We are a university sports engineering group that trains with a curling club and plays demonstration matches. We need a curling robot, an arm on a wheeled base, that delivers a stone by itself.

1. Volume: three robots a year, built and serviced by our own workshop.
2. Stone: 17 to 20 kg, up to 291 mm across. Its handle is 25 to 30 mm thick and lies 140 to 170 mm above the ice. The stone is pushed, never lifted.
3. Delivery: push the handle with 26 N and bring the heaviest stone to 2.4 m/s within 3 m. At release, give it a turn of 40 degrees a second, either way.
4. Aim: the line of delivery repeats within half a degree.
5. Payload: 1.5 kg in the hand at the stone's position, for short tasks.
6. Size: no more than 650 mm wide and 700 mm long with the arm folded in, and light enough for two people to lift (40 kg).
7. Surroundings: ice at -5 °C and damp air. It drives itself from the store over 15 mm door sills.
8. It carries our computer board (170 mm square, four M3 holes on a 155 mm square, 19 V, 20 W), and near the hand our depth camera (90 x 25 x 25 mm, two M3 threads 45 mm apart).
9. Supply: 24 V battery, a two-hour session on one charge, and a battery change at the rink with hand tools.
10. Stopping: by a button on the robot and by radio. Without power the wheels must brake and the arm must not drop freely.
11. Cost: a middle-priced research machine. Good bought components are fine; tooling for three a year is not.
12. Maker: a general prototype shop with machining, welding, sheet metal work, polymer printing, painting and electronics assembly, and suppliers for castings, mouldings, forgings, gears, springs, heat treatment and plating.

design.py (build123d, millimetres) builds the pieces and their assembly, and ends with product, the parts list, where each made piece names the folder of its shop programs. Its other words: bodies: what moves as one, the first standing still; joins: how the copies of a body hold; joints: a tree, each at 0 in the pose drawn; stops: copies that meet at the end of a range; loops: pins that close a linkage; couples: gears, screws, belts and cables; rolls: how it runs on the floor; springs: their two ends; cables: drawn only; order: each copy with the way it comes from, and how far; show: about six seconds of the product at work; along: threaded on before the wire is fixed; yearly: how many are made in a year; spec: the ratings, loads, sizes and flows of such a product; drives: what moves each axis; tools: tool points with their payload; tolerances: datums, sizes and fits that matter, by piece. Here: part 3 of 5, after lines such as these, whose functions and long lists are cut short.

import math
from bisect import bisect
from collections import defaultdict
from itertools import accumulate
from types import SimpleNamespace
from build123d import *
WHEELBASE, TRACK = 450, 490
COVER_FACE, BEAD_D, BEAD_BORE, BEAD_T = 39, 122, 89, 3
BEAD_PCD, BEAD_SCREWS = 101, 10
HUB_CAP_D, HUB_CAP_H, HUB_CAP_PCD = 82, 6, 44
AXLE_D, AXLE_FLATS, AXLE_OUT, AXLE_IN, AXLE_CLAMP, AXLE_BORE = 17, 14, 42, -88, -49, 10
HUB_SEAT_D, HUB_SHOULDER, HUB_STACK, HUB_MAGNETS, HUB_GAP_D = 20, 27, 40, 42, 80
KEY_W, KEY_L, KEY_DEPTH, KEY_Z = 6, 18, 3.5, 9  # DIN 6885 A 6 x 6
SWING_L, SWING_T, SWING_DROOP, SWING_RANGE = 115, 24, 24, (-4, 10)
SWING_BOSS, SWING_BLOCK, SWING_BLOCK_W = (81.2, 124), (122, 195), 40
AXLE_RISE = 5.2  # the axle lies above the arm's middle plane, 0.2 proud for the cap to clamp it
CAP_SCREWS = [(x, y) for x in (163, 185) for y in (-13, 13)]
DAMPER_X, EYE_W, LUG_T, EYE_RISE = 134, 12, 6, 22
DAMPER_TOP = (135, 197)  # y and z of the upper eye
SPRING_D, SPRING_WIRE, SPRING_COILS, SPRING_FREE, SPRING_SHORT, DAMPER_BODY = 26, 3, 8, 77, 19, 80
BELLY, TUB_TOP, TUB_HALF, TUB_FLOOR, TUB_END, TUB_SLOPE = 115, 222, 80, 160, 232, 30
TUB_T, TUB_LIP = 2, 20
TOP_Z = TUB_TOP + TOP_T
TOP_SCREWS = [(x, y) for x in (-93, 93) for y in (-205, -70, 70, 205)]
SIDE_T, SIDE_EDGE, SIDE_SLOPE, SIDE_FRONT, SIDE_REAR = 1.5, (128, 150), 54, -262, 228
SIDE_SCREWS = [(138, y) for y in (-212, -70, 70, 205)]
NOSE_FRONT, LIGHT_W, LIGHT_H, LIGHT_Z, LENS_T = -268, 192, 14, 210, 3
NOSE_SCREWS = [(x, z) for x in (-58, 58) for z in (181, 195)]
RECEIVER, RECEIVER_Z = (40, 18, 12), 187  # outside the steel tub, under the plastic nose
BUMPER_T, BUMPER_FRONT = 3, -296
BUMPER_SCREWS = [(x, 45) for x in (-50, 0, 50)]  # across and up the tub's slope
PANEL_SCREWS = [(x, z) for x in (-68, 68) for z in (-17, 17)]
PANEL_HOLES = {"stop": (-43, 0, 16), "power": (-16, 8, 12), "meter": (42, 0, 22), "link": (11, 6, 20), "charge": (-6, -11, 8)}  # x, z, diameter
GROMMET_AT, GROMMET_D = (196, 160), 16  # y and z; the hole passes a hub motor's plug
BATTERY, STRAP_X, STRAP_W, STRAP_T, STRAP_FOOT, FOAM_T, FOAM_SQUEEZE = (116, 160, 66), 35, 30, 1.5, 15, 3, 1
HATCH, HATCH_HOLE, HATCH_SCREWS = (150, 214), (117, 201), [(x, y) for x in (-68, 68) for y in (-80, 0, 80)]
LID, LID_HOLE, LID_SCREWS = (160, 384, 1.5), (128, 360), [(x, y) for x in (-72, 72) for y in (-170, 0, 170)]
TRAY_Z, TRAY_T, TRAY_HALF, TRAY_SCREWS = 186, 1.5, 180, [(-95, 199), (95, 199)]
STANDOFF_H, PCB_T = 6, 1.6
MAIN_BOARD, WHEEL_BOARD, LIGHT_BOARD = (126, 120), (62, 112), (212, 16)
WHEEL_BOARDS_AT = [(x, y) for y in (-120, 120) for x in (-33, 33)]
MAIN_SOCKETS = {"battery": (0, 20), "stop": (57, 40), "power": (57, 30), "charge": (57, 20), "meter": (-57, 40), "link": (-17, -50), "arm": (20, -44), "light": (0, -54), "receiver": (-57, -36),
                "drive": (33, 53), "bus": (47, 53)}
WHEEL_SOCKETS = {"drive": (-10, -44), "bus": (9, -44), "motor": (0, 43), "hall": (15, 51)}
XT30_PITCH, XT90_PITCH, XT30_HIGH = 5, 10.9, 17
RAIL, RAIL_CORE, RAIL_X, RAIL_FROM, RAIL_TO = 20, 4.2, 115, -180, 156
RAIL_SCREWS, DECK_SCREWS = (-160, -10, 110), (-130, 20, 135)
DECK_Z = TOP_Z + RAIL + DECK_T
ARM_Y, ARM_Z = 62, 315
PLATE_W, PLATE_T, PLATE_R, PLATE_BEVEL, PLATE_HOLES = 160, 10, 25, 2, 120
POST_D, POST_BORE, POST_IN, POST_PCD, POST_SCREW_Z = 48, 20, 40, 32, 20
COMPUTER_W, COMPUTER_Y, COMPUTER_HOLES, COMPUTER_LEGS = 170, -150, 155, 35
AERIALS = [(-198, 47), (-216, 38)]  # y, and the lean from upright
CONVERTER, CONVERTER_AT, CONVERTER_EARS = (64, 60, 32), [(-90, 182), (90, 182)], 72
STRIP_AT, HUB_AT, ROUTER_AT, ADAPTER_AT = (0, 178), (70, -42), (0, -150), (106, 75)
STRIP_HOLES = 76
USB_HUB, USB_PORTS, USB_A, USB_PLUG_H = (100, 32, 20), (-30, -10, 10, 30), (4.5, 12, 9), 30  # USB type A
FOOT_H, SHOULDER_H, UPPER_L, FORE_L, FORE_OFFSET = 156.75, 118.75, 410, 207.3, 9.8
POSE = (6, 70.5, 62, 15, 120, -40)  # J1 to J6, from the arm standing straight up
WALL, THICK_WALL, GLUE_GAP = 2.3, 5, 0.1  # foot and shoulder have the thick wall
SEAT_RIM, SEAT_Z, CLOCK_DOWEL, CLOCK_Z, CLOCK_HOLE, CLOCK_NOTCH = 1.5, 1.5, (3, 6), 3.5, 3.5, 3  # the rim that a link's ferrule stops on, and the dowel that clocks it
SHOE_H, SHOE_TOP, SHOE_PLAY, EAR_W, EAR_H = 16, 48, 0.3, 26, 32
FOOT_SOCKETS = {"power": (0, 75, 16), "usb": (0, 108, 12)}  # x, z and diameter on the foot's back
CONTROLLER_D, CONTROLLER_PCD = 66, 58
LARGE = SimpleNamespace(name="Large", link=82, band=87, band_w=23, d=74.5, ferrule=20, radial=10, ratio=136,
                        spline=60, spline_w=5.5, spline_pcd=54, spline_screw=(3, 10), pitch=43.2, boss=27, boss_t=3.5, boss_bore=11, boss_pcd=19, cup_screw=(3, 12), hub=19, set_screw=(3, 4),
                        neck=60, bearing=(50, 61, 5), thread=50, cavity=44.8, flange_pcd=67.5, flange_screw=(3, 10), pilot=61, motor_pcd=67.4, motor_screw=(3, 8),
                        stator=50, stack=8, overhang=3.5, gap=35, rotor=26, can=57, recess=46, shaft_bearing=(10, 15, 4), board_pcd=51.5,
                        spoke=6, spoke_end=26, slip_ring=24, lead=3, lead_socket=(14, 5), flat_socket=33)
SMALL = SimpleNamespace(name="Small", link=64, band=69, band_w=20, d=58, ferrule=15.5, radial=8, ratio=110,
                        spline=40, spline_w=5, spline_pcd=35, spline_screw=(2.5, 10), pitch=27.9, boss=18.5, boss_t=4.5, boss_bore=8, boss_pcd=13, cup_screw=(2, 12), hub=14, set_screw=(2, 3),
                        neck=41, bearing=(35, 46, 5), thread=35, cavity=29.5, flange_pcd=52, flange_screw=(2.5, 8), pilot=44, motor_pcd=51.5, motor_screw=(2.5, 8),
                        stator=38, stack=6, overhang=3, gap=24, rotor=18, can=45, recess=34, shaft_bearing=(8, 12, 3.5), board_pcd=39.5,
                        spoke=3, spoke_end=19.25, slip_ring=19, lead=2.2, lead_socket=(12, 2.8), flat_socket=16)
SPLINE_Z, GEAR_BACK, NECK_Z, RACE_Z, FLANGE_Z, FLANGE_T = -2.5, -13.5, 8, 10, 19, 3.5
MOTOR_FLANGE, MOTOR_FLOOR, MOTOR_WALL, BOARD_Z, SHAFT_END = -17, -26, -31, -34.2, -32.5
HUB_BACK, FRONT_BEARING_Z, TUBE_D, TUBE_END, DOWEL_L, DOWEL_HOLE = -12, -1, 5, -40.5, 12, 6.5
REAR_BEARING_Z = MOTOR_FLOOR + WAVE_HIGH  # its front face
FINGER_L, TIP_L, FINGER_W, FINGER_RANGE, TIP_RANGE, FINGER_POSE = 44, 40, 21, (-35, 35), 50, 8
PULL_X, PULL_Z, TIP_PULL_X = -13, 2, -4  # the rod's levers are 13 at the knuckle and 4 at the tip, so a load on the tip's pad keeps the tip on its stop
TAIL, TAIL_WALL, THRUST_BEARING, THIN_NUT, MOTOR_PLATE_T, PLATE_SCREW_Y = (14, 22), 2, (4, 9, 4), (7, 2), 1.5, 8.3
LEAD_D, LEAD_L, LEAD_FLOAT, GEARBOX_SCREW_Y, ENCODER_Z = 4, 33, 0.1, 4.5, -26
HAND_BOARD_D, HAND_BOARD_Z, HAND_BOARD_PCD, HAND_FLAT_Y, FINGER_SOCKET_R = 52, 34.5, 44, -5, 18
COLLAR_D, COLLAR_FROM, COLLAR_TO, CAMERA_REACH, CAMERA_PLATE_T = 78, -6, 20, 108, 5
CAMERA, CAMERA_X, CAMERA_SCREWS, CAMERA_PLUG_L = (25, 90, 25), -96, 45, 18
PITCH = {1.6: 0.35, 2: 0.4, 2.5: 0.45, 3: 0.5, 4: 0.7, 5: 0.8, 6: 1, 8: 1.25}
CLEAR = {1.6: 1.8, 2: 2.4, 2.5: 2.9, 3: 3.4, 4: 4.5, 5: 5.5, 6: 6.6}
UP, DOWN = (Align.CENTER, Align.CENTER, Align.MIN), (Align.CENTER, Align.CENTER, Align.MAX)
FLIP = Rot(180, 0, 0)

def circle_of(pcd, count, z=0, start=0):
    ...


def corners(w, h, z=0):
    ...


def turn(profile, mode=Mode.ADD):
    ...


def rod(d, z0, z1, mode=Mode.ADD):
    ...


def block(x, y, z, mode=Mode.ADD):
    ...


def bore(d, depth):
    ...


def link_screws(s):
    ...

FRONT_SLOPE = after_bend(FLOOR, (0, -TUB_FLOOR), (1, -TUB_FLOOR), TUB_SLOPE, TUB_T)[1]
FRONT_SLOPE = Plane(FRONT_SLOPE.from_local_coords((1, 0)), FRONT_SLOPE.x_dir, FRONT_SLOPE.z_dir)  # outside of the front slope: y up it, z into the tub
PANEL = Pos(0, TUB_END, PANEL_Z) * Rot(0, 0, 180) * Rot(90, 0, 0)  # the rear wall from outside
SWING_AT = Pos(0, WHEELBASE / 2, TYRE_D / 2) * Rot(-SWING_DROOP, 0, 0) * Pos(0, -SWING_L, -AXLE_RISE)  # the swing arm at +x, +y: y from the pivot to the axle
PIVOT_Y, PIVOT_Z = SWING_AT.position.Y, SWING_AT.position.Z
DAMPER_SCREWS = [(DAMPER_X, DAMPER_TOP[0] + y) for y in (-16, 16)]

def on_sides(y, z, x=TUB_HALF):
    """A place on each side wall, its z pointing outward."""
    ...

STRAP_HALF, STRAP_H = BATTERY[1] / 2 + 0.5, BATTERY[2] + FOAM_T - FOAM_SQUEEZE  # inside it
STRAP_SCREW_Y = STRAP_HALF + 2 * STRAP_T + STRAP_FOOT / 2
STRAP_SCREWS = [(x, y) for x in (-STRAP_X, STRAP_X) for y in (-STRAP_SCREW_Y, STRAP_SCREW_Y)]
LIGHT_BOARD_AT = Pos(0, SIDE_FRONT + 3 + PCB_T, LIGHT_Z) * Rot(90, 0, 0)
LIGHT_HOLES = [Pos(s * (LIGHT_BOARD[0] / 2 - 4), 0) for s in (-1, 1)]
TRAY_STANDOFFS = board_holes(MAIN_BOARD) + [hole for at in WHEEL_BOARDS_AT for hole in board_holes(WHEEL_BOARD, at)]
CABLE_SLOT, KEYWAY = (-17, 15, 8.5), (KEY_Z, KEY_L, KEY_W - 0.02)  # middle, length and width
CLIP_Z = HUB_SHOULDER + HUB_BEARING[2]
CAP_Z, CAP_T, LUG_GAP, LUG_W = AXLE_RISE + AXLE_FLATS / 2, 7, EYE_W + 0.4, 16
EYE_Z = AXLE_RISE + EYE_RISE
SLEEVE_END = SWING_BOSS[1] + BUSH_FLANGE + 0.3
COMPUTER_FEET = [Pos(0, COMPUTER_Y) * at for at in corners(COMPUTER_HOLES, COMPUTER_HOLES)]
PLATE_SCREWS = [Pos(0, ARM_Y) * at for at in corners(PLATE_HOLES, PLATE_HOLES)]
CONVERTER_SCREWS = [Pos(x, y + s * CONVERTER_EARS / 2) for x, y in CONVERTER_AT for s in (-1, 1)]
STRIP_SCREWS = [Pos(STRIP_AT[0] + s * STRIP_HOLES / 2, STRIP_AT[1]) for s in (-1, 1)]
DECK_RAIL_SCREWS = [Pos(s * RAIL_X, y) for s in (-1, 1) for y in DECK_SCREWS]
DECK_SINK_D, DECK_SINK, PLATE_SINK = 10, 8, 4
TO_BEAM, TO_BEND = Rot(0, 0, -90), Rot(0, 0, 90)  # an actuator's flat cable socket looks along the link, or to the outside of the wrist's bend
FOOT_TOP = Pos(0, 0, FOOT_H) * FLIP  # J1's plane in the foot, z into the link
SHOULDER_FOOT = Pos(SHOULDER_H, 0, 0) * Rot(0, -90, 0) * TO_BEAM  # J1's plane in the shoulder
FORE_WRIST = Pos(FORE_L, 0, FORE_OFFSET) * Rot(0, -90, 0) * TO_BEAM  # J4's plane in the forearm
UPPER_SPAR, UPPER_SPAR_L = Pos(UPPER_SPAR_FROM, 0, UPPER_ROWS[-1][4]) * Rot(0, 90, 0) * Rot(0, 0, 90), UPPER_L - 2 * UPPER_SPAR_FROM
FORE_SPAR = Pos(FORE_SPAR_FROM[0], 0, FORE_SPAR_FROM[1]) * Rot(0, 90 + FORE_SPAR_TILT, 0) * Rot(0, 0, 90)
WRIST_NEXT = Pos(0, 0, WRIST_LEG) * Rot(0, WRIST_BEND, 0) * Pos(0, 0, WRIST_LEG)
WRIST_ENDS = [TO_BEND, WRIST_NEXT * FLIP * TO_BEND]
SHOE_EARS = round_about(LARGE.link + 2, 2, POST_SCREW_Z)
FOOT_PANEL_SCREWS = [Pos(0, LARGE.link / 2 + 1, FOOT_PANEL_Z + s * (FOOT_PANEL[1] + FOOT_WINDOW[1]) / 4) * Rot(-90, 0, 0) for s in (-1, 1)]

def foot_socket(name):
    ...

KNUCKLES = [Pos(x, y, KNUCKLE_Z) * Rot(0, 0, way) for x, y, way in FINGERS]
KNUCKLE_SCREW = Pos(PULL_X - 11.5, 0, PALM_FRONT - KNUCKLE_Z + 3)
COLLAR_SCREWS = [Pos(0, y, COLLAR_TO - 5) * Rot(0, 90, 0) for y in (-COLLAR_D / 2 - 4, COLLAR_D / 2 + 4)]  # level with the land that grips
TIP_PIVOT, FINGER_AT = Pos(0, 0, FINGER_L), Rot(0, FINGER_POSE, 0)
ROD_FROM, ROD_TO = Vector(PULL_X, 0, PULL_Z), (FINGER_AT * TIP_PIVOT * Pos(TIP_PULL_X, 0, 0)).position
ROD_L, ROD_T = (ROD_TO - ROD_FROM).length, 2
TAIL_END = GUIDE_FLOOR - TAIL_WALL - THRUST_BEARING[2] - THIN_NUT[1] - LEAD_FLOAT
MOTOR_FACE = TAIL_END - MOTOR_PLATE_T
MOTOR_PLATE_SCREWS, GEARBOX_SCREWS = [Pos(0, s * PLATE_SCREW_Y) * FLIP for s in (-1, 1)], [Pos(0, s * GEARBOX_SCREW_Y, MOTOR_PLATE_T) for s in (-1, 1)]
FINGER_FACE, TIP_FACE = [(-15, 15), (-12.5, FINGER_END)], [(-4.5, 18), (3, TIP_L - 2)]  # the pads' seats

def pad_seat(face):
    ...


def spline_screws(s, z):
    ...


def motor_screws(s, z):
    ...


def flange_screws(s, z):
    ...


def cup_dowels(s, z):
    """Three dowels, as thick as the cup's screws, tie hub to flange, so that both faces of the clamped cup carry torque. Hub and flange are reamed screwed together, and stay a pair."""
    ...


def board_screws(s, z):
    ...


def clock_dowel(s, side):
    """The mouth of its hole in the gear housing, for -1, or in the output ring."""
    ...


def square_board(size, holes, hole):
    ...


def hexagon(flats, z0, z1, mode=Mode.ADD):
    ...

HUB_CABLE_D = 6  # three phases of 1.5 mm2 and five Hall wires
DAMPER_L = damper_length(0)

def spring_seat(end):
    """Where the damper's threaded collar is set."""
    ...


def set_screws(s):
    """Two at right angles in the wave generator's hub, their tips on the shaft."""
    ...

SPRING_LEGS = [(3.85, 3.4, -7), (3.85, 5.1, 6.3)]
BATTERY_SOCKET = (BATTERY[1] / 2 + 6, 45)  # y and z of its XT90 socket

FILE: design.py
def make_battery():
    with BuildPart() as battery:
        Box(*BATTERY, align=UP)
        fillet(battery.edges().filter_by(Axis.Z), 6)
        y, z = BATTERY_SOCKET
        block((-10.5, 10.5), (BATTERY[1] / 2, y), (z - 5, z + 5))
    return battery.part


def make_panel_part(d, front, back, mouth=0):
    """A switch, meter or socket for a round hole: front is its outline before the panel."""
    with BuildPart() as part:
        turn([(0, -back), (d / 2 - 1.5, -back), (d / 2 - 1.5, -12), (d / 2, -12), (d / 2, 0), *front, (0, front[-1][1])])
        if mouth:
            rod(mouth, front[-1][1] - 7, front[-1][1], Mode.SUBTRACT)
    return part.part


def make_plug(pin, d, length):
    with BuildPart() as plug:
        turn([(0, -7), (pin / 2, -7), (pin / 2, 0), (d / 2, 0, 0.5), (d / 2, 0.3 * length, 0.5), (d / 2 - 1.5, 0.3 * length), (d / 2 - 1.5, 0.7 * length), (d / 2 - 3, length), (0, length)])
    return plug.part


def make_case(size, radius):
    with BuildPart() as case:
        with BuildSketch():
            RectangleRounded(*size[:2], radius)
        extrude(amount=size[2])
        chamfer(case.edges().group_by(Axis.Z)[-1], 1)
    return case.part


def make_radio_receiver():
    """Its two quarter-wave aerials stand away from the wall that it lies on."""
    with BuildPart() as receiver:
        add(make_case(RECEIVER, 2))
        with Locations(*[Pos(s * (RECEIVER[0] / 2 - 3), 0, RECEIVER[2] - 5) * Rot(0, s * 60, 0) for s in (-1, 1)]):
            Cylinder(1, 34, align=UP)
    return receiver.part


def make_usb_hub():
    with BuildPart() as hub:
        add(make_case(USB_HUB, 4))
        with Locations(*[(x, 0, USB_HUB[2]) for x in USB_PORTS]):
            Box(*USB_A, align=DOWN, mode=Mode.SUBTRACT)
    return hub.part


def make_hub_plug():
    with BuildPart() as plug:
        add(make_case((8, 16, USB_PLUG_H - 10), 2))
        Cone(3.9, 2.8, USB_PLUG_H, align=UP)
        Box(USB_A[0] + 0.04, *USB_A[1:], align=DOWN)
    return plug.part


def make_converter():
    wide, long, high = CONVERTER
    with BuildPart() as converter:
        Box(wide, long, high, align=UP)
        with GridLocations(0, 5, 1, 11):  # the fins run over the top and down both sides
            with Locations((0, 0, high)):
                Box(wide, 3, 8, align=DOWN, mode=Mode.SUBTRACT)
            with Locations((-wide / 2, 0, 3), (wide / 2, 0, 3)):
                Box(8, 3, high, align=UP, mode=Mode.SUBTRACT)
        with BuildSketch():
            RectangleRounded(22, CONVERTER_EARS + 12, 4)
            with Locations((0, -CONVERTER_EARS / 2), (0, CONVERTER_EARS / 2)):
                Circle(CLEAR[4] / 2, mode=Mode.SUBTRACT)
        extrude(amount=3)
    return converter.part


def make_terminal_strip():
    with BuildPart() as strip:
        Box(STRIP_HOLES + 10, 24, 6, align=UP)
        Box(STRIP_HOLES - 12, 24, 18, align=UP)
        with Locations((0, 0, 18)):
            with GridLocations(10.4, 14, 6, 2):
                Box(8.4, 10, 7, align=DOWN, mode=Mode.SUBTRACT)
        with Locations((0, 0, 11)):
            with GridLocations(10.4, 13, 6, 2):
                Cylinder(3, 2.5, align=UP)
        with Locations((-STRIP_HOLES / 2, 0, 6), (STRIP_HOLES / 2, 0, 6)):
            bore(CLEAR[3], 6)
    return strip.part


def make_computer_leg():
    with BuildPart() as leg:
        hexagon(5.5, 0, COMPUTER_LEGS)
        rod(3, -6, 0)
        rod(3, COMPUTER_LEGS - 7, COMPUTER_LEGS, Mode.SUBTRACT)
    return leg.part


def make_computer_board():
    with BuildPart() as board:
        add(square_board((COMPUTER_W, COMPUTER_W), corners(COMPUTER_HOLES, COMPUTER_HOLES), 3.4))
        for x, y, high in (((-42, 45), (4, 54), 8), ((-80, -73), (8, 60), 9), ((-80, -74), (-68, -14), 9), ((-62, -53), (-66, -10), 11), ((-25, 10), (-62, -32), 4), ((20, 38), (-66, -20), 3), ((-66, -50), (20, 46), 3)):
            block(x, y, (PCB_T, PCB_T + high))  # module, headers, card slot and chips
    return board.part


def make_computer_cooler():
    with BuildPart() as cooler:
        block((-42, 45), (4, 54), (PCB_T + 8, PCB_T + 32))
        with Locations((1.5, 29, PCB_T + 32)):
            with GridLocations(0, 4, 1, 12):
                Box(87, 2.6, 18, align=DOWN, mode=Mode.SUBTRACT)
            Box(42, 42, 10, align=DOWN)
            bore(38, 8)
            Cylinder(9, 8, align=DOWN)
    return cooler.part


AERIAL_JACKS = [Pos(COMPUTER_W / 2, y - COMPUTER_Y, PCB_T + 6) * Rot(0, 90, 0) for y, _ in AERIALS]


def make_computer_sockets():
    edge = COMPUTER_W / 2
    with BuildPart() as sockets:
        for y, wide, high in ((62, 10, 11), (44, 16, 14), (23, 15, 7), (3, 15, 7), (-22, 26, 3), *[(y - COMPUTER_Y, 10, 11) for y, _ in AERIALS]):
            block((edge - 18 if wide > 10 else edge - 10, edge), (y - wide / 2, y + wide / 2), (PCB_T, PCB_T + high))
        block((-49, -44), (-68, -6), (PCB_T, PCB_T + 12))
        with Locations(*AERIAL_JACKS):
            Cylinder(3, 8, align=UP)
    return sockets.part


def make_aerial():
    """On an SMA socket along z; its blade stands along -x."""
    with BuildPart() as aerial:
        turn([(0, 8), (3, 8), (3, 1), (5, 1), (5, 38, 1), (0, 38)])
        with Locations(Pos(0, 0, 33) * Rot(0, -90, 0)):
            Cylinder(4.6, 32, align=UP)
        with BuildSketch(Plane.XZ):
            with Locations((-78, 33)):
                RectangleRounded(104, 15, 6)
        extrude(amount=3.2, both=True)
    return aerial.part


# ---------------------------------------------------------------- where each copy stands, what it moves with, and how it is put in
PLACES, BODIES, SCREWS = defaultdict(list), defaultdict(list, frame=[]), {}
JOINS, JOINTS, COUPLES, LOOPS, STOPS, SPRINGS, DRIVES, WHEELS, ORDER = ([] for _ in range(9))
SCREW_NAMES = {"ISO4762": "Cap screw M", "ISO7380": "Button screw M", "ISO10642": "Countersunk screw M", "ISO4026": "Set screw M", "TAPPING": "Tapping screw "}
X, Y, Z = Vector(1, 0, 0), Vector(0, 1, 0), Vector(0, 0, 1)


def numbers(vector):
    return [round(v, 5) for v in vector]


def z_of(place):
    return place.z_axis.direction


def put(piece, body, *places):
    """Adds copies of a piece to a body, and gives their names."""
    names = []
    for place in places:
        PLACES[piece].append(place)
        names.append(f"{piece}-{len(PLACES[piece])}")
    BODIES[body] += names
    return names


def place_of(name):
    piece, _, number = name.rpartition("-")
    return PLACES[piece][int(number) - 1]


def copies(piece, shape):
    return [place * shape for place in PLACES[piece]]


def first(names):
    return [{"put": names}]


def come(names, way, travel):
    return [{"put": names, "from": numbers(way), "travel": travel}]


def axially(names, travel, sign=1):
    """Each comes along its own z; those that are parallel in one step."""
    ways = defaultdict(list)
    for name in names:
        ways[tuple(numbers(z_of(place_of(name)) * sign))].append(name)
    return [step for way, alike in ways.items() for step in come(alike, way, travel)]


def screws(kind, d, length, body, places):
    """Those in metal go in with medium threadlocker, as do the bearing nuts."""
    piece = f"{SCREW_NAMES[kind]}{d}x{length}"
    SCREWS[piece] = f"{kind} {'' if kind == 'TAPPING' else 'M'}{d}x{length}"
    return axially(put(piece, body, *places), length + 2)


def joined(names, other, how):
    JOINS.extend([name, other[0], how] for name in names)
    return names


def aside(name, *steps):
    """Builds a group on the bench, and gives what stands for it in a step."""
    ORDER.append({"group": name, "steps": sum(steps, [])})
    return ["@" + name]


def then(*steps):
    ORDER.extend(sum(steps, []))


def joint(name, kind, on, moves, at, **more):
    JOINTS.append({"name": name, "type": kind, "on": on, "moves": moves, "at": numbers(at.position), "axis": numbers(z_of(at)), **more})


def bearing(piece, inner_body, outer_body, at):
    return put(f"{piece} inner ring", inner_body, at), put(f"{piece} outer ring", outer_body, at)


def clinch_nuts(sheet, places):
    return axially(joined(put("Clinch nut M4", "frame", *places), sheet, "press"), 5)


def panel_part(piece, d, at, thickness):
    return axially(put(piece, "frame", at), 40) + axially(put(f"Panel nut M{d}", "frame", at * Pos(0, 0, -thickness) * FLIP), 30)


# The body
tub = put("Tub", "frame", Location())
then(first(tub), clinch_nuts(tub, [Pos(x, y, TUB_TOP - TUB_T) * FLIP for x, y in TOP_SCREWS] + [FRONT_SLOPE.location * Pos(*p, TUB_T) for p in BUMPER_SCREWS] + [PANEL * Pos(*p, -TUB_T) * FLIP for p in PANEL_SCREWS]
                             + [Pos(x, y, BELLY + TUB_T) for x, y in HATCH_SCREWS]))
GROMMETS = [at for end in (-1, 1) for at in on_sides(end * GROMMET_AT[0], GROMMET_AT[1])]
then(axially(put("Grommet", "frame", *GROMMETS, Pos(0, -TUB_END, LIGHT_Z) * Rot(90, 0, 0)), 8))
RECEIVER_AT = Pos(0, -TUB_END, RECEIVER_Z) * Rot(90, 0, 0)
then(axially(joined(put("Radio receiver", "frame", RECEIVER_AT), tub, "glue"), 10))
nose = put("Nose", "frame", Location())
then(come(aside("nose", first(nose), come(joined(put("Light lens", "frame", Pos(0, NOSE_FRONT + 3, LIGHT_Z) * Rot(90, 0, 0)), nose, "glue"), -Y, 10), come(put("Light board", "frame", LIGHT_BOARD_AT), Y, 40),
                screws("TAPPING", 2.2, 6.5, "frame", [LIGHT_BOARD_AT * at * FLIP for at in LIGHT_HOLES])), -Y, 30),
     screws("TAPPING", 2.9, 9.5, "frame", [Pos(x, TUB_T - TUB_END, z) * Rot(-90, 0, 0) for x, z in NOSE_SCREWS]),
     come(put("Bumper", "frame", Location()), -FRONT_SLOPE.z_dir, 60), screws("ISO7380", 4, 8, "frame", [FRONT_SLOPE.location * Pos(*p, -BUMPER_T) * FLIP for p in BUMPER_SCREWS]))
PANEL_PARTS = {"stop": "Stop button", "power": "Power switch", "meter": "Voltmeter", "link": "Deck socket", "charge": "Charge socket"}
PANEL_AT = {name: PANEL * Pos(x, z, TUB_T) for name, (x, z, _) in PANEL_HOLES.items()}
then(come(aside("rear panel", first(put("Rear panel", "frame", PANEL)), *[panel_part(piece, PANEL_HOLES[name][2], PANEL_AT[name], TUB_T) for name, piece in PANEL_PARTS.items()]), Y, 50),
     screws("ISO7380", 4, 8, "frame", [PANEL * Pos(*p, TUB_T) for p in PANEL_SCREWS]))
for end in (-1, 1):
    at = Pos(0, end * PIVOT_Y, PIVOT_Z) * Rot(0, 90, 0)
    then(come(put("Pivot spacer", "frame", at), Z, 120), come(put("Pivot shaft", "frame", at), X, 230), axially(put("Pivot sleeve", "frame", *on_sides(end * PIVOT_Y, PIVOT_Z)), 60))
BOARDS_Z = TRAY_Z + STANDOFF_H
MAIN_AT = Pos(0, 0, BOARDS_Z)
DRIVER_AT = {(x > 0, y > 0): Pos(x, y, BOARDS_Z) * Rot(0, 0, 0 if y > 0 else 180) for x, y in WHEEL_BOARDS_AT}
tray = put("Tray", "frame", Location())
then(come(aside("tray", first(tray), clinch_nuts(tray, [at * FLIP for p in TRAY_SCREWS for at in on_sides(*p, TUB_HALF - TUB_T - TRAY_T)]),
                axially(joined(put("Standoff M3x6", "frame", *[Pos(0, 0, TRAY_Z) * at for at in TRAY_STANDOFFS]), tray, "press"), 10, -1),
                come(put("Main board", "frame", MAIN_AT) + put("Wheel driver board", "frame", *DRIVER_AT.values()), Z, 30),
                screws("ISO7380", 3, 6, "frame", [Pos(0, 0, BOARDS_Z + PCB_T) * at for at in TRAY_STANDOFFS])), Z, 50),
     screws("ISO7380", 4, 8, "frame", [at for p in TRAY_SCREWS for at in on_sides(*p)]))


def wheel(corner, at):
    """A hub motor on its axle; at is the tyre's middle, z outward. The rim comes from the inner side, so that its bearing runs on the axle before the magnets reach the stator."""
    arm, body, way = f"{corner} arm", f"{corner} wheel", z_of(at)
    axle, stator, rim = put("Axle", arm, at), put("Hub stator", arm, at), put("Rim", body, at)
    magnets, tyre = joined(put("Hub magnet ring", body, at), rim, "glue"), put("Tyre", body, at)

    def close(piece, side):
        cover, (inner, outer) = put(piece, body, side), bearing("Wheel bearing", arm, body, side * Pos(0, 0, HUB_SHOULDER))
        return (come(aside(f"{corner} {piece.lower()}", first(cover), come(inner + joined(outer, cover, "press"), -z_of(side), 15)), z_of(side), 25)
                + axially(put("Bead ring", body, side * Pos(0, 0, COVER_FACE)), 15) + screws("ISO7380", 3, 12, body, [side * hole for hole in circle_of(BEAD_PCD, BEAD_SCREWS, COVER_FACE + BEAD_T)]))

    shell = aside(f"{corner} rim", first(rim), come(magnets, way, 70), come(tyre, way, 90), close("Inner wheel cover", at * FLIP))
    steps = first(axle) + come(joined(put("Key 6x6x18", arm, at * Pos(HUB_SEAT_D / 2 - KEY_DEPTH, 0, KEY_Z)), axle, "press"), at.x_axis.direction, 10)
    steps += come(joined(put("Slot grommet", arm, at), axle, "press"), at.x_axis.direction, 12) + come(joined(put("Axle bush", arm, at), axle, "press"), -way, 15)
    steps += come(joined(stator, axle, "press") + put("Hub windings", arm, at), way, 75) + come(shell, -way, 140) + close("Outer wheel cover", at)
    steps += [{"put": put("Axle circlip", arm, at * Pos(0, 0, CLIP_Z)), "in_place": "opened"}]
    steps += axially(put("Hub cap", body, at * Pos(0, 0, COVER_FACE)), 15) + screws("ISO7380", 4, 12, body, [at * hole for hole in circle_of(HUB_CAP_PCD, 3, COVER_FACE + HUB_CAP_H)])
    joint(body, "hinge", arm, body, Pos(at.position) * Rot(0, 90, 0))
    DRIVES.append({"joint": body, "by": stator + magnets, "rated": 4.9, "peak": 12, "speed": 1850, "brake": False})
    WHEELS.append([body, tyre[0]])
    return aside(body, steps)


def suspension(corner, side, end):
    """The swing arm with its wheel and damper."""
    hand, arm, which = side * end, f"{corner} arm", "Rear" if end > 0 else "Front"
    at = Rot(0, 0, 0 if end > 0 else 180) * SWING_AT
    outward = [at * Pos(hand * x, 0, 0) * Rot(0, 90 * hand * way, 0) for x, way in ((SWING_BOSS[0], -1), (SWING_BOSS[1], 1), (SLEEVE_END, 1))]
    swing = put("Left swing arm" if hand > 0 else "Right swing arm", arm, at)
    then(come(aside(arm, first(swing), axially(joined(put("Flanged bush", arm, *outward[:2]), swing, "press"), 16)), X * side, 60),
         axially(put("Large washer M6", "frame", outward[2]), 10), screws("ISO4762", 6, 16, "frame", [outward[2] * Pos(0, 0, 1.6)]))
    cap = at * Pos(0, SWING_L, CAP_Z) * Rot(0, 0, 90 - 90 * hand)
    then(come(wheel(corner, at * Pos(hand * TRACK / 2, SWING_L, AXLE_RISE) * Rot(0, 90 * hand, 0)), X * side, 60), axially(put("Axle cap", arm, cap), 30),
         screws("ISO4762", 5, 16, arm, [cap * Pos(x, y, CAP_T) for x, y in CAP_SCREWS]))  # to 3.5 N m
    lower, upper = (cap * Pos(DAMPER_X, 0, EYE_Z - CAP_Z)).position, Vector(side * DAMPER_X, end * DAMPER_TOP[0], DAMPER_TOP[1])
    strut, tube, stem = Plane(lower, X, upper - lower).location, f"{corner} damper", f"{corner} damper rod"
    parts = put(f"{which} damper body", tube, strut) + put("Damper rod", stem, strut) + put(f"{which} damper spring", tube, strut * Pos(0, 0, spring_seat(which)))
    parts += put("Damper sleeve", arm, Pos(lower) * Rot(0, 90, 0)) + put("Damper sleeve", "frame", Pos(upper) * Rot(0, 90, 0))
    then(come(parts, z_of(strut), 130), screws("ISO4762", 6, 25, arm, [cap * Pos(DAMPER_X - LUG_GAP / 2 - LUG_T, 0, EYE_Z - CAP_Z) * Rot(0, -90, 0)]))
    joint(arm, "hinge", "frame", arm, at * Rot(0, 90, 0), range=list(SWING_RANGE))
    joint(tube, "hinge", arm, tube, Pos(lower) * Rot(0, 90, 0))
    joint(stem, "slide", tube, stem, strut)
    LOOPS.append({"between": [stem, "frame"], "at": numbers(upper), "axis": [1, 0, 0]})
    STOPS.extend({"joint": arm, "at": angle, "between": parts[:2]} for angle in SWING_RANGE)
    SPRINGS.append({"copy": parts[2], "from": [tube, numbers(place_of(parts[2]).position)], "to": [stem, numbers((strut * Pos(0, 0, DAMPER_L - SPRING_SHORT)).position)]})


CORNERS = {"front left": (1, -1), "front right": (-1, -1), "rear left": (1, 1), "rear right": (-1, 1)}
for corner, (side, end) in CORNERS.items():
    suspension(corner, side, end)

top = put("Top plate", "frame", Location())
BRACKETS = [Pos(side * DAMPER_X, end * DAMPER_TOP[0], TUB_TOP) * (Rot(0, 180, 0) if side > 0 else FLIP) for side, end in CORNERS.values()]
steps = first(top) + clinch_nuts(top, [Pos(s * x, y, TUB_TOP) * FLIP for x, y in SIDE_SCREWS for s in (-1, 1)] + [Pos(x, y, TUB_TOP) * FLIP for x, y in LID_SCREWS])
steps += axially(put("Damper bracket", "frame", *BRACKETS), 10)
steps += screws("ISO10642", 4, 10, "frame", [Pos(s * x, e * y, TOP_Z) for x, y in DAMPER_SCREWS for s, e in CORNERS.values()])
for side in (-1, 1):
    at = Pos(side * RAIL_X, RAIL_FROM, TOP_Z + RAIL / 2) * Rot(-90, 0, 0)
    rail = put("Rail", "frame", at)
    nuts = [Pos(side * RAIL_X, y, TOP_Z + 1.8) * Rot(0, 180, 0) for y in RAIL_SCREWS] + [Pos(side * RAIL_X, y, TOP_Z + RAIL - 1.8) for y in DECK_SCREWS]
    caps = joined(put("Rail cap", "frame", at * FLIP, at * Pos(0, 0, RAIL_TO - RAIL_FROM)), rail, "press")
    steps += come(aside(f"rail {side + 2}", first(rail), come(put("Slot nut M5", "frame", *nuts), Y, 350), axially(caps, 12)), Z, 20)
    steps += screws("ISO7380", 5, 8, "frame", [Pos(side * RAIL_X, y, TUB_TOP) * FLIP for y in RAIL_SCREWS])

then(come(aside("top plate", steps), Z, 50), screws("ISO7380", 4, 8, "frame", [Pos(x, y, TOP_Z) for x, y in TOP_SCREWS]),
     screws("ISO4762", 6, 25, "frame", [at * Pos(-LUG_GAP / 2 - LUG_T, 0, TUB_TOP - DAMPER_TOP[1]) * Rot(0, -90, 0) for at in BRACKETS]))
for side, piece in ((1, "Left cover"), (-1, "Right cover")):
    then([{"put": put(piece, "frame", Location()), "path": [[side * 24, 0, 0], [0, 0, 150]]}], screws("ISO7380", 4, 8, "frame", [Pos(side * x, y, TOP_Z + SIDE_T) for x, y in SIDE_SCREWS]))
then(come(put("Service lid", "frame", Pos(0, 0, TOP_Z)), Z, 30), screws("ISO7380", 4, 8, "frame", [Pos(x, y, TOP_Z + LID[2]) for x, y in LID_SCREWS]))
steps = first(put("Battery hatch", "frame", Pos(0, 0, BELLY - TUB_T))) + come(put("Battery", "frame", Pos(0, 0, BELLY)), Z, 20)
for side in (-1, 1):
    at = Pos(side * STRAP_X, 0, BELLY)
    strap, pads = put("Battery strap", "frame", at), put("Foam pad", "frame", *[at * Pos(0, end * (STRAP_HALF - STRAP_W / 2 - 3), STRAP_H) for end in (-1, 1)])
    steps += come(aside(f"strap {side + 2}", first(strap), clinch_nuts(strap, [at * Pos(0, end * STRAP_SCREW_Y, STRAP_T) for end in (-1, 1)]), come(joined(pads, strap, "glue"), -Z, 70)), Z, 80)
steps += screws("ISO7380", 4, 8, "frame", [Pos(x, y, BELLY - TUB_T) * FLIP for x, y in STRAP_SCREWS])
then(come(aside("battery", steps), -Z, 80), screws("ISO7380", 4, 8, "frame", [Pos(x, y, BELLY - TUB_T) * FLIP for x, y in HATCH_SCREWS]))

# The deck
DECK = Pos(0, 0, DECK_Z)
PLATE_AT, COMPUTER_AT = DECK * Pos(0, ARM_Y), DECK * Pos(0, COMPUTER_Y, COMPUTER_LEGS)
deck = put("Deck", "frame", DECK)
then(come(deck, Z, 30), screws("ISO4762", 5, 12, "frame", [DECK * at * Pos(0, 0, -DECK_SINK) for at in DECK_RAIL_SCREWS]),
     come(aside("arm plate", first(put("Arm plate", "frame", PLATE_AT)), come(put("Post", "frame", PLATE_AT * Pos(0, 0, PLATE_T)), Z, 20),
                screws("ISO10642", 6, 20, "frame", [PLATE_AT * at * FLIP for at in circle_of(POST_PCD, 4, 0, 45)])), Z, 30),
     screws("ISO7380", 6, 16, "frame", [DECK * at * Pos(0, 0, PLATE_T - PLATE_SINK) for at in PLATE_SCREWS]),
     come(put("Arm converter", "frame", DECK * Pos(*CONVERTER_AT[0])) + put("Computer converter", "frame", DECK * Pos(*CONVERTER_AT[1])) + put("Terminal strip", "frame", DECK * Pos(*STRIP_AT)), Z, 40),
     screws("ISO7380", 4, 12, "frame", [DECK * at * Pos(0, 0, 3) for at in CONVERTER_SCREWS]), screws("ISO7380", 3, 12, "frame", [DECK * at * Pos(0, 0, 6) for at in STRIP_SCREWS]),
     come(joined(put("Router", "frame", DECK * Pos(*ROUTER_AT)) + put("USB hub", "frame", DECK * Pos(*HUB_AT)) + put("CAN adapter", "frame", DECK * Pos(*ADAPTER_AT)), deck, "glue"), Z, 40),
     axially(put("Computer leg", "frame", *[DECK * at for at in COMPUTER_FEET]), 10),
     come([put(f"Computer {part}", "frame", COMPUTER_AT)[0] for part in ("board", "cooler", "sockets")], Z, 40),
     screws("ISO7380", 3, 6, "frame", [DECK * at * Pos(0, 0, COMPUTER_LEGS + PCB_T) for at in COMPUTER_FEET]),
     *[axially(put("Aerial", "frame", COMPUTER_AT * jack * Rot(0, 0, -lean)), 20) for jack, (_, lean) in zip(AERIAL_JACKS, AERIALS)])

# The arm: each frame lies in its joint's plane, z into the link
FOOT = Pos(0, ARM_Y, ARM_Z)
SHOULDER = FOOT * Pos(0, 0, FOOT_H + SHOULDER_H) * Rot(0, 0, POSE[0]) * Rot(0, 90, 0)
UPPER = SHOULDER * Rot(0, 180, 0) * Rot(0, 0, -POSE[1])
ELBOW = UPPER * Pos(UPPER_L, 0, 0) * Rot(0, 0, 180)
FORE = UPPER * Pos(UPPER_L, 0, 0) * FLIP * Rot(0, 0, POSE[2])
WRIST_1 = FORE * Pos(FORE_L, 0, FORE_OFFSET) * Rot(0, 90, 0) * Rot(0, 0, POSE[3])
WRIST_2 = WRIST_1 * WRIST_NEXT * Rot(0, 0, POSE[4])
HAND = WRIST_2 * WRIST_NEXT * Rot(0, 0, POSE[5])
# name, size, then body and bore of the link that holds the motor's half, and of the one that holds the output; J2 has its motor in the upper arm
AXES = [("J1", LARGE, "frame", FOOT * FOOT_TOP, "shoulder", SHOULDER * SHOULDER_FOOT), ("J2", LARGE, "upper arm", UPPER * TO_BEAM, "shoulder", SHOULDER * TO_BEAM),
        ("J3", LARGE, "upper arm", ELBOW * TO_BEAM, "forearm", FORE * TO_BEAM), ("J4", SMALL, "forearm", FORE * FORE_WRIST, "wrist 1", WRIST_1 * WRIST_ENDS[0]),
        ("J5", SMALL, "wrist 1", WRIST_1 * WRIST_ENDS[1], "wrist 2", WRIST_2 * WRIST_ENDS[0]), ("J6", SMALL, "wrist 2", WRIST_2 * WRIST_ENDS[1], "hand", HAND)]
# J1, J4, J5 and J6 are endless; while the camera's cable is tied on outside, the controller keeps them within its slack
RANGES = {"J2": {"range": [POSE[1] - 133, POSE[1] + 133]}, "J3": {"range": [-161 - POSE[2], 161 - POSE[2]]}}
RATINGS = {"Large": {"rated": 12, "peak": 30, "speed": 36}, "Small": {"rated": 3.6, "peak": 7, "speed": 48}}


def actuator(name, s, fixed, motor_bore, output, b):
    """Builds one on the bench. a is the frame of its motor's half, b that of its output."""
    a, rotor, way = motor_bore * FLIP, f"{name} rotor", z_of(b)

    def part(piece, body, at):
        return put(f"{s.name} {piece}", body, at)

    housing, ring, hub = part("gear housing", fixed, a), part("output ring", output, b), part("cup hub", output, b)
    shaft, can, cup, flange = part("rotor shaft", rotor, a), part("motor housing", fixed, a), part("flexspline", output, b), part("output flange", output, b)
    wave, magnets, stator, board = part("wave generator", rotor, a), part("motor rotor", rotor, a), part("motor stator", fixed, a), part("driver board", fixed, a * Pos(0, 0, BOARD_Z) * FLIP)
    front = bearing(f"{s.name} rotor bearing", rotor, output, a * Pos(0, 0, FRONT_BEARING_Z))
    rear = bearing(f"{s.name} rotor bearing", rotor, fixed, a * Pos(0, 0, REAR_BEARING_Z - s.shaft_bearing[2]))
    tube = joined(put("Wire tube", output, b), hub, "glue")
    spindle = aside(rotor, first(shaft), come(joined(magnets, shaft, "glue"), way, 30), come(wave, way, 20), screws("ISO4026", *s.set_screw, rotor, [a * at for at in set_screws(s)]),
                    come(joined(front[0], shaft, "press") + front[1], way, 10), come(joined(rear[0], shaft, "press") + rear[1], -way, 10))
    motor = aside(f"{name} motor", first(can), come(part("wave washer", fixed, a * Pos(0, 0, MOTOR_FLOOR - s.shaft_bearing[2])), way, 25), come(joined(stator, can, "glue") + part("motor windings", fixed, a), way, 20))
    clocks = [joined(put("Dowel {}x{}".format(*CLOCK_DOWEL), body, at * clock_dowel(s, side) * Pos(0, 0, -CLOCK_HOLE)), seat, "press")[0] for body, at, side, seat in ((fixed, a, -1, housing), (output, b, 1, ring))]
    # The slip ring's hub pushes the output magnet to its place. Its lead goes through the tube with bare crimped contacts, which are then clicked into their plug.
    return aside(name, first(housing), come(ring, way, 25), axially(clocks, 8), come(sum(bearing(f"{s.name} output bearing", fixed, output, a * Pos(0, 0, RACE_Z)), []), way, 15), come(part("bearing nut", fixed, a), way, 10),
                 come(flange, way, 10), screws("ISO4762", *s.flange_screw, output, [b * at for at in flange_screws(s, FLANGE_Z + FLANGE_T)]),
                 come(cup, -way, 40), come(aside(f"{name} cup hub", first(hub), come(tube, -way, 20)), -way, 40), screws("ISO4762", *s.cup_screw, output, [b * at for at in circle_of(s.boss_pcd, 6, FLANGE_Z + FLANGE_T)]),
                 come(joined(put(f"Dowel {s.cup_screw[0]}x{DOWEL_L}", output, *[b * at for at in cup_dowels(s, FLANGE_Z + FLANGE_T - DOWEL_L)]), hub, "press"), way, 15),
                 come(part("circular spline", fixed, a), -way, 40), screws("ISO4762", *s.spline_screw, fixed, [a * at for at in spline_screws(s, SPLINE_Z - s.spline_w)]),
                 come(spindle, -way, 45), come(motor, -way, 30), screws("ISO4762", *s.motor_screw, fixed, [a * at for at in motor_screws(s, MOTOR_FLANGE)]),
                 come(joined(part("code disc", rotor, a), shaft, "glue"), -way, 15),
                 come(board, -way, 12), screws("ISO4762", 2, 5, fixed, [a * at for at in board_screws(s, BOARD_Z - PCB_T)]),
                 come(joined(put("Output encoder magnet", output, b), tube, "glue"), -way, 12),
                 come(joined(part("slip ring housing", fixed, a), board, "solder") + joined(part("slip ring hub", output, b), tube, "glue"), -way, 10),
                 come(joined(part("torque sensor", output, b * Pos(0, 0, FLANGE_Z + FLANGE_T)), flange, "glue"), way, 8)), stator + magnets, wave + cup


FERRULES = {(name, body): put(f"{s.name} ferrule", body, at) for name, s, fixed, motor_bore, output, output_bore in AXES for body, at in ((fixed, motor_bore), (output, output_bore))}


def bond_ferrules(shell, body, *axes):
    """With epoxy, as are the spars."""
    return sum((axially(joined(FERRULES[name, body], shell, "glue"), 15, -1) for name in axes), [])


def arm_axis(row, link):
    """Plugs the actuator into the last link and the next link on to it, then springs the band over their screws. Each flat cable is drawn out by its loop and latched first."""
    name, s, fixed, motor_bore, output, output_bore = row
    unit, motor, gear = actuator(*row)
    (near, near_bore), (far, far_bore) = ((output, output_bore), (fixed, motor_bore)) if name == "J2" else ((fixed, motor_bore), (output, output_bore))
    then(come(unit, z_of(far_bore), 50), screws("ISO10642", 3, s.radial, near, [near_bore * at for at in link_screws(s)]),
         come(link, z_of(far_bore), 50), screws("ISO10642", 3, s.radial, far, [far_bore * at for at in link_screws(s)]),
         [{"put": joined(put(f"{s.name} band", far, far_bore * FLIP), FERRULES[name, far], "clamp"), "in_place": "opened"}])
    joint(name, "hinge", near, far, far_bore, **RANGES.get(name, {}))
    joint(f"{name} rotor", "hinge", fixed, f"{name} rotor", far_bore)
    COUPLES.append({"follows": f"{name} rotor", "drive": name, "ratio": s.ratio if name == "J2" else -s.ratio, "between": gear, "unit": True})
    DRIVES.append({"joint": name, "by": motor, **RATINGS[s.name], "brake": False})


def finger(k, at):
    """The nut pulls the rod, which runs to the tip: the finger closes first, and the tip curls against its spring once the finger is stopped. The screw's pull goes by a thin nut and a thrust bearing into the knuckle."""
    base, tip, link, slider, spindle = (f"{part} {k}" for part in ("finger", "fingertip", "finger rod", "finger nut", "finger screw"))
    root, sideways, way = at * FINGER_AT, at.y_axis.direction, z_of(at)
    end, motor_at, collar_at = root * TIP_PIVOT, at * Pos(PULL_X, 0, MOTOR_FACE), at * Pos(PULL_X, 0, TAIL_END + LEAD_FLOAT)
    knuckle, shank, blade, nut = put("Knuckle", "hand", at), put("Finger", base, root), put("Fingertip", tip, end), put("Finger nut", slider, at * Pos(ROD_FROM))
    motor, spring = put("Finger motor", "hand", motor_at) + put("Finger screw", spindle, motor_at), put("Tip spring", base, end)
    pull = put("Finger rod", link, at * Plane(ROD_FROM - Y * ROD_T / 2, ROD_TO - ROD_FROM, Y).location)
    washers = [put(f"Thrust bearing {half} washer", body, collar_at * Pos(0, 0, THIN_NUT[1]))[0] for half, body in (("shaft", spindle), ("housing", "hand"))]

    def pin(d, length, body, place, seat):
        return come(joined(put(f"Knurled pin {d}x{length}", body, place * Rot(-90, 0, 0) * Pos(0, 0, -length / 2)), seat, "press"), -sideways, length + 8)

    digit = aside(base, first(blade), come(pull, -z_of(end), 15), pin(2, 8, tip, end * Pos(TIP_PULL_X, -1.2, 0), blade), come(spring, sideways, 10), come(shank, -place_of(pull[0]).x_axis.direction, 70), pin(3, 18, base, end, shank),
                  axially(joined(put("Finger pad", base, root * pad_seat(FINGER_FACE)), shank, "glue") + joined(put("Tip pad", tip, end * pad_seat(TIP_FACE)), blade, "glue"), 8),
                  come(nut, -way, 15), pin(2, 10, slider, at * Pos(ROD_FROM), nut))
    drive = aside(f"finger drive {k}", first(motor), come(put("Motor plate", "hand", motor_at), way, 40), axially(put("Gearbox screw", "hand", *[motor_at * hole for hole in GEARBOX_SCREWS]), 5),
                  come(joined(put("Thin nut M4", spindle, collar_at), motor[1:], "glue"), way, 40), come(washers, way, 40))  # the thin nut is set with strong threadlocker
    limits = [FINGER_POSE + angle for angle in FINGER_RANGE]
    joint(base, "hinge", "hand", base, at * Rot(90, 0, 0), range=limits, after={tip: 0})
    joint(tip, "hinge", base, tip, end * Rot(90, 0, 0), range=[0, TIP_RANGE])
    joint(link, "hinge", tip, link, end * Pos(TIP_PULL_X, 0, 0) * Rot(90, 0, 0))
    joint(slider, "slide", "hand", slider, motor_at)
    joint(spindle, "hinge", "hand", spindle, motor_at)
    LOOPS.append({"between": [link, slider], "at": numbers((at * Pos(ROD_FROM)).position), "axis": numbers(sideways)})
    COUPLES.append({"follows": spindle, "drive": slider, "ratio": -360 / PITCH[LEAD_D], "between": [motor[1], nut[0]]})
    STOPS.extend([{"joint": base, "at": limits[0], "between": shank + knuckle}, {"joint": base, "at": limits[1], "between": nut + knuckle}, *[{"joint": tip, "at": angle, "between": blade + shank} for angle in (0, TIP_RANGE)]])
    SPRINGS.append({"copy": spring[0], **{word: [body, numbers((end * Pos(*leg)).position)] for word, body, leg in zip(("from", "to"), (base, tip), SPRING_LEGS)}})
    DRIVES.append({"joint": base, "by": motor, "rated": 0.8, "peak": 1.4, "speed": 30, "brake": False})  # 67 and 112 N from the screw at 25%, on 13 mm
    return aside(f"finger unit {k}", first(knuckle), come(drive, -way, 45), screws("TAPPING", 2.2, 6.5, "hand", [motor_at * hole for hole in MOTOR_PLATE_SCREWS]), come(digit, way, 45), pin(3, 24, "hand", at, knuckle))


CONTROLLER_AT, HAND_BOARD_AT = FOOT * Pos(0, 0, SHOE_TOP), HAND * Pos(0, 0, HAND_BOARD_Z) * FLIP
shoe, foot = put("Foot shoe", "frame", FOOT), put("Foot", "frame", FOOT)
FOOT_PARTS = {"power": "Four-pin socket", "usb": "USB socket"}
then(come(shoe, Z, 60), axially(put("Washer M6", "frame", *[FOOT * at * Pos(0, 0, -8) for at in SHOE_EARS]), 12),
     screws("ISO4762", 6, 25, "frame", [FOOT * at * Pos(0, 0, 1.6 - 8) for at in SHOE_EARS]), come(put("Controller board", "frame", CONTROLLER_AT), Z, 20),
     screws("TAPPING", 2.9, 9.5, "frame", [CONTROLLER_AT * at for at in circle_of(CONTROLLER_PCD, 3, PCB_T, 30)]),
     come(aside("foot", first(joined(foot, shoe, "glue")), bond_ferrules(foot, "frame", "J1")), Z, 60),
     come(aside("foot panel", first(put("Foot panel", "frame", FOOT)), *[panel_part(piece, FOOT_SOCKETS[name][2], FOOT * foot_socket(name), THICK_WALL + 1) for name, piece in FOOT_PARTS.items()]), Y, 30),
     screws("TAPPING", 2.9, 9.5, "frame", [FOOT * at for at in FOOT_PANEL_SCREWS]))
shoulder, halves, forearm, palm = put("Shoulder", "shoulder", SHOULDER), put("Upper arm half", "upper arm", UPPER, ELBOW), put("Forearm", "forearm", FORE), put("Palm", "hand", HAND)
long_spar, short_spar = put("Upper arm spar", "upper arm", UPPER * UPPER_SPAR), joined(put("Forearm spar", "forearm", FORE * FORE_SPAR), forearm, "glue")
links = [aside("shoulder", first(shoulder), bond_ferrules(shoulder, "shoulder", "J1", "J2")),
         aside("upper arm", first(joined(halves, long_spar, "glue")[:1]), axially(long_spar, UPPER_L / 2), come(halves[1:], UPPER.x_axis.direction, UPPER_L / 2),
               bond_ferrules(halves[:1], "upper arm", "J2"), bond_ferrules(halves[1:], "upper arm", "J3")),
         aside("forearm", first(forearm), axially(short_spar, FORE_L), bond_ferrules(forearm, "forearm", "J3", "J4"))]
for body, at, axes in (("wrist 1", WRIST_1, ("J4", "J5")), ("wrist 2", WRIST_2, ("J5", "J6"))):
    wrist = put("Wrist link", body, at)
    links.append(aside(body, first(wrist), bond_ferrules(wrist, body, *axes)))
steps = first(palm) + bond_ferrules(palm, "hand", "J6")
for k, at in enumerate(KNUCKLES, 1):
    steps += come(finger(k, HAND * at), z_of(HAND), 160) + screws("TAPPING", 2.9, 9.5, "hand", [HAND * at * KNUCKLE_SCREW])
# The fingers' leads hang out of the wrist, and are plugged into the hand board before it goes in.
steps += come(put("Hand board", "hand", HAND_BOARD_AT), -z_of(HAND), 45) + screws("TAPPING", 2.2, 6.5, "hand", [HAND_BOARD_AT * at for at in circle_of(HAND_BOARD_PCD, 3, PCB_T, 90)])
for row, link in zip(AXES, links + [aside("hand", steps)]):
    arm_axis(row, link)

CAMERA_AT = HAND * Pos(CAMERA_X, 0, COLLAR_FROM + CAMERA_PLATE_T)
plate, camera = joined(put("Camera plate", "hand", HAND), palm, "clamp"), put("Camera", "hand", CAMERA_AT)
then(come(aside("camera", first(plate), axially(camera, 10), screws("ISO7380", 3, 8, "hand", [CAMERA_AT * Pos(0, s * CAMERA_SCREWS / 2, -CAMERA_PLATE_T) * FLIP for s in (-1, 1)]),
                come(joined(put("Camera plug", "hand", CAMERA_AT), camera, "press"), -HAND.y_axis.direction, 15)), -HAND.x_axis.direction, 60),
     come(joined(put("Camera clamp", "hand", HAND), palm, "clamp"), HAND.x_axis.direction, 60),
     screws("ISO4762", 3, 20, "hand", [HAND * at * Pos(0, 0, 8) for at in COLLAR_SCREWS]), axially(put("Nut M3", "hand", *[HAND * at * FLIP * Pos(0, 0, 8) for at in COLLAR_SCREWS]), 8))
then([{"put": joined(put("Cable tie", "forearm", FORE), forearm, "tie"), "in_place": "tied"}])
PLUG_AT = {"link": PANEL_AT["link"] * Pos(0, 0, 8), "power": FOOT * foot_socket("power") * Pos(0, 0, 8), "usb": FOOT * foot_socket("usb") * Pos(0, 0, 3)}
for name, piece, socket in (("link", "Deck plug", "Deck socket-1"), ("power", "Four-pin plug", "Four-pin socket-1"), ("usb", "USB plug", "USB socket-1")):
    then(axially(joined(put(piece, "frame", PLUG_AT[name]), [socket], "press"), 15))
HUB_PLUGS = [DECK * Pos(*HUB_AT) * Pos(x, 0, USB_HUB[2]) for x in USB_PORTS[1:]]
then(axially(joined(put("Hub plug", "frame", *HUB_PLUGS), ["USB hub-1"], "press"), 12))


# ---------------------------------------------------------------- cables
CABLES = []
HEADINGS = {"+x": X, "-x": -X, "+y": Y, "-y": -Y, "+z": Z, "-z": -Z}
BLACK, RED, GREY, FLAT = "black rubber", "red plastic", "#9a9da0 plastic", "white plastic"
WORLD = Location()


def run(body, frame, *points):
    """Points in a frame: x, y, z and the heading."""
    return [[body, numbers((frame * Pos(x, y, z)).position), numbers(((frame * Pos(HEADINGS.get(way, way))).position - frame.position).normalized())] for x, y, z, way in points]


def back(points):
    return [[body, at, [-v for v in way]] for body, at, way in points[::-1]]


def cable(d, finish, *runs):
    CABLES.append({"d": d, "finish": finish, "through": sum(runs, [])})


def on_frame(d, finish, *points):
    cable(d, finish, run("frame", WORLD, *points))


def folds(body, frame, ends, levels):
    """A service loop: flat cable that runs to and fro between two x, once at each z."""
    points = []
    for k, z in enumerate(levels):
        a, b = ends[::(-1) ** k]
        points += [(x, 0, z, (b - a, 0, 0)) for x in (a, b)]
        points += [(b + math.copysign((after - z) / 2, b - a), 0, (z + after) / 2, (0, 0, after - z)) for after in levels[k + 1:k + 2]]
    return run(body, frame, *points)


# In the tub, all of it
BOARD_TOP, LOOM_Z = BOARDS_Z + PCB_T, TUB_TOP - 2.5
BATTERY_LEAD_D, FEED_D, POLES = 6.3, 2.8, ((1, RED), (-1, BLACK))  # silicone wire of 10 and 1.5 mm2
y, z = BATTERY_SOCKET
for side, finish in POLES:  # round the tray's end, with slack to lower the hatch and unplug them
    x, high = side * XT90_PITCH / 2, BOARD_TOP + 15
    on_frame(BATTERY_LEAD_D, finish, (x, y, BELLY + z, "+y"), (x, 130, BELLY + z - 8, "+y"), (x, TRAY_HALF - 10, BELLY + z, "+y"), (x, TRAY_HALF + 14, (BELLY + z + high) / 2, "+z"), (x, TRAY_HALF - 10, high, "-y"),
             (x, 104, high, "-y"), (x, MAIN_BOARD[1] / 2 + 2, BOARD_TOP + 5, "-y"))
for corner, (side, end) in CORNERS.items():
    driver, arm, hand = DRIVER_AT[side > 0, end > 0], f"{corner} arm", side * end
    for name, d, finish, aside_by, high in [("drive", FEED_D, finish, pole * XT30_PITCH / 2, XT30_HIGH) for pole, finish in POLES] + [("bus", 3, GREY, 0, 6)]:
        x, y = MAIN_SOCKETS[name]
        a, b = Vector(side * x + end * aside_by, end * y, BOARD_TOP + high), (driver * Pos(*WHEEL_SOCKETS[name]) * Pos(aside_by, 0, PCB_T + high)).position
        on_frame(d, finish, (*a, "+z"), (*((a + b) / 2 + Z * 12), b - a), (*b, "-z"))
    swing, bend_r = Rot(0, 0, 0 if end > 0 else 180) * SWING_AT, 3 * HUB_CABLE_D
    hub, x, (y, z) = swing * Pos(hand * TRACK / 2, SWING_L, AXLE_RISE) * Rot(0, 90 * hand, 0), driver.position.X, GROMMET_AT
    cable(HUB_CABLE_D, BLACK, run("frame", driver, (0, WHEEL_BOARD[1] / 2, PCB_T + 4, "+y")),
          run("frame", WORLD, (x, end * (y - 1), z + 19, "-z"), (x + side * 20, end * y, z, (side, 0, 0)), (side * (TUB_HALF + 1), end * y, z, (side, 0, 0)), (side * 101, end * (y + 7), z - 19, (0, end * 0.4, -1))),
          run(arm, swing, (hand * 101, SWING_L - 15, AXLE_RISE + 15, (0, 1, -1)), (hand * SWING_BLOCK[0], SWING_L, AXLE_RISE, (hand, 0, 0))),
          run(arm, hub, (0, 0, AXLE_IN, "+z"), (0, 0, CABLE_SLOT[0] + 4 - bend_r, "+z"), (bend_r, 0, CABLE_SLOT[0] + 4, "+x"), (27, 0, CABLE_SLOT[0] + 4, "+x")))
# From the rear panel: its part and how deep that is, the socket on the main board and how high that is, the lane over the boards, and the lead
LOOM = [("stop", 28, "stop", 7, 60, 3, BLACK, 0), ("power", 22, "power", 7, 56, 3, BLACK, 0), ("charge", 15, "charge", 7, 52, 3, BLACK, 0), ("meter", 26, "meter", 7, -57, 3, BLACK, 0), ("link", 15, "link", 7, -12, 4, GREY, -4),
        *[("link", 15, "arm", XT30_HIGH, pole * XT30_PITCH / 2, FEED_D, finish, 2.5 + 1.5 * pole) for pole, finish in POLES]]
for part, deep, name, high, lane, d, finish, shift in LOOM:
    start, (x, y) = (PANEL_AT[part] * Pos(-shift, 0, -deep)).position, MAIN_SOCKETS[name]
    x += lane if name == "arm" else 0
    rise = [(start.X + 0.2 * (lane - start.X), start.Y - 14, (start.Z + LOOM_Z) / 2, (0.015 * (lane - start.X), -0.6, 1))]
    on_frame(d, finish, (*start, "-y"), *rise, (start.X + 0.6 * (lane - start.X), 176, LOOM_Z, (0.015 * (lane - start.X), -1, 0)), (lane, 130, LOOM_Z, "-y"), (lane, y + 50, LOOM_Z, "-y"),
             (x, y + LOOM_Z - BOARD_TOP - high, LOOM_Z, "-y"), (x, y, BOARD_TOP + high, "-z"))
x, y = MAIN_SOCKETS["light"]
on_frame(3, BLACK, (0, LIGHT_BOARD_AT.position.Y + 6, LIGHT_Z, "+y"), (x, y - 10, LIGHT_Z, "+y"), (x, y, BOARD_TOP + 7, "-z"))
(x, y), start = MAIN_SOCKETS["receiver"], (RECEIVER_AT * Pos(3.5, RECEIVER[1] / 2, 9)).position
on_frame(2, BLACK, (*start, "+z"), (start.X, TUB_T - TUB_END, LIGHT_Z - 2, "+y"), (x, -150, LOOM_Z - 4, "+y"), (x, y - 14, LOOM_Z - 4, "+y"), (x, y, BOARD_TOP + 7, "-z"))

# On the deck
start = (PLUG_AT["link"] * Pos(0, 0, 34)).position
cable(8, BLACK, run("frame", WORLD, (*start, "+y"), (start.X, start.Y + 30, start.Z + 35, "+z")), run("frame", DECK * Pos(*STRIP_AT), (-6, 92, 12, "-y"), (-5.2, 12, 9, "-y")))
for side, (x, y) in zip((-1, 1), CONVERTER_AT):
    for finish, k in ((RED, 0), (BLACK, 1)):
        cable(FEED_D, finish, run("frame", DECK * Pos(*STRIP_AT), (side * (26 - 10.4 * k), 6.5, 13.5, "+z"), (side * (36 - 6 * k), 9 + 4 * k, 24 + 5 * k, (side, 0.3, 0))),
              run("frame", DECK, (x - side * CONVERTER[0] / 2, y + 12 + 8 * k, 14, (side, 0, -0.4))))
x, y = ADAPTER_AT
cable(3, BLACK, run("frame", DECK, (5.2, STRIP_AT[1] - 6.5, 13.5, "+z"), (22, STRIP_AT[1] - 22, 30, (1, -0.8, 0)), (85, y + 66, 16, (1, -0.5, -0.2)), (x, y + 33, 9, "-y")))
COIL = [(-78, 74, 13.5, "-y"), (-5, -12, 13.5, "+x"), (72, 62, 13.5, "+y"), (-5, 138, 13.5, "-x"), (-104, 62, 13, "-y"), (-15, -20, 19.5, "+x"), (78, 62, 19.5, "+y"), (-15, 144, 20, "-x"), (-140, 70, 30, "-y"),
        (-25, -28, 26, "+x"), (70, 58, 26, "+y"), (0, 118, 27, (-1, -0.1, 0)), (-70, 40, 30, (-0.6, -1, 0)), (-140, -10, 22, "-x"), (-180, 50, 10, "+y"), (-140, 190, 36, (0.5, 1, 0.5)), (-50, 235, 100, (1, 0, 0.6))]
cable(6, GREY, run("frame", DECK, (CONVERTER_AT[0][0] + 12, CONVERTER_AT[0][1] - CONVERTER[1] / 2, 14, "-y"), *COIL), run("frame", PLUG_AT["power"], (0, 0, 34, "-z")))
EDGE, SOCKET_Z = COMPUTER_W / 2, COMPUTER_LEGS + PCB_T + 5
x, y = CONVERTER_AT[1][0], CONVERTER_AT[1][1] - CONVERTER[1] / 2
cable(4, BLACK, run("frame", DECK, (x + 24, y, 12, "-y"), (136, 80, 6, "-y"), (150, -30, 14, (0.2, -1, 0.2)), (150, COMPUTER_Y + 70, 30, (-0.7, -0.7, 0.3)), (EDGE, COMPUTER_Y + 62, SOCKET_Z, "-x")))
cable(3.5, BLACK, run("frame", DECK, (x + 28, y, 6, "-y"), (130, 80, 2.5, "-y"), (128, -70, 2.5, "-y"), (104, ROUTER_AT[1] + 30, 8, (-1, -0.6, 0.1)), (62.5, ROUTER_AT[1] + 22, 10, "-x")))
cable(5, BLACK, run("frame", DECK, (EDGE, COMPUTER_Y + 44, SOCKET_Z + 2, "+x"), (150, COMPUTER_Y + 36, 36, (1, -0.3, -0.3)), (178, COMPUTER_Y + 14, 20, (0, -1, -0.4)), (140, ROUTER_AT[1] - 12, 8, "-x"), (62.5, ROUTER_AT[1] - 12, 10, "-x")))
x, y = HUB_AT
cable(4, BLACK, run("frame", DECK, (EDGE, COMPUTER_Y + 23, SOCKET_Z - 1.5, "+x"), (135, COMPUTER_Y + 34, 52, (1, 0.6, 0.2)), (168, y - 36, 36, (0, 1, -0.6)), (x + 50, y, 10, "-x")))
camera_port, arm_port, adapter_port = (run("frame", at, (0, 0, USB_PLUG_H, "+z")) for at in HUB_PLUGS)
cable(3.5, BLACK, adapter_port, run("frame", DECK, (x + 32, y + 20, 70, "+y"), (ADAPTER_AT[0], ADAPTER_AT[1] - 58, 24, (0, 0.6, -1)), (ADAPTER_AT[0], ADAPTER_AT[1] - 33, 9, "+y")))
cable(3.5, BLACK, arm_port, run("frame", DECK, (x, y + 40, 86, (-0.2, 1, 0.1)), (56, ARM_Y + 30, 84, (-0.2, 1, 0.3)), (26, ARM_Y + 88, 135, (-0.5, 0.2, 1))), run("frame", PLUG_AT["usb"], (0, 0, 16, "-z")))
# The camera's cable hangs in a bight beside the hub, which pays out as the arm stretches up and back
BIGHT = [(34, y, 80, "-x"), (8, y - 2, 46, "-z"), (-20, y - 4, 14, "-x"), (-48, y - 4, 46, "+z")]
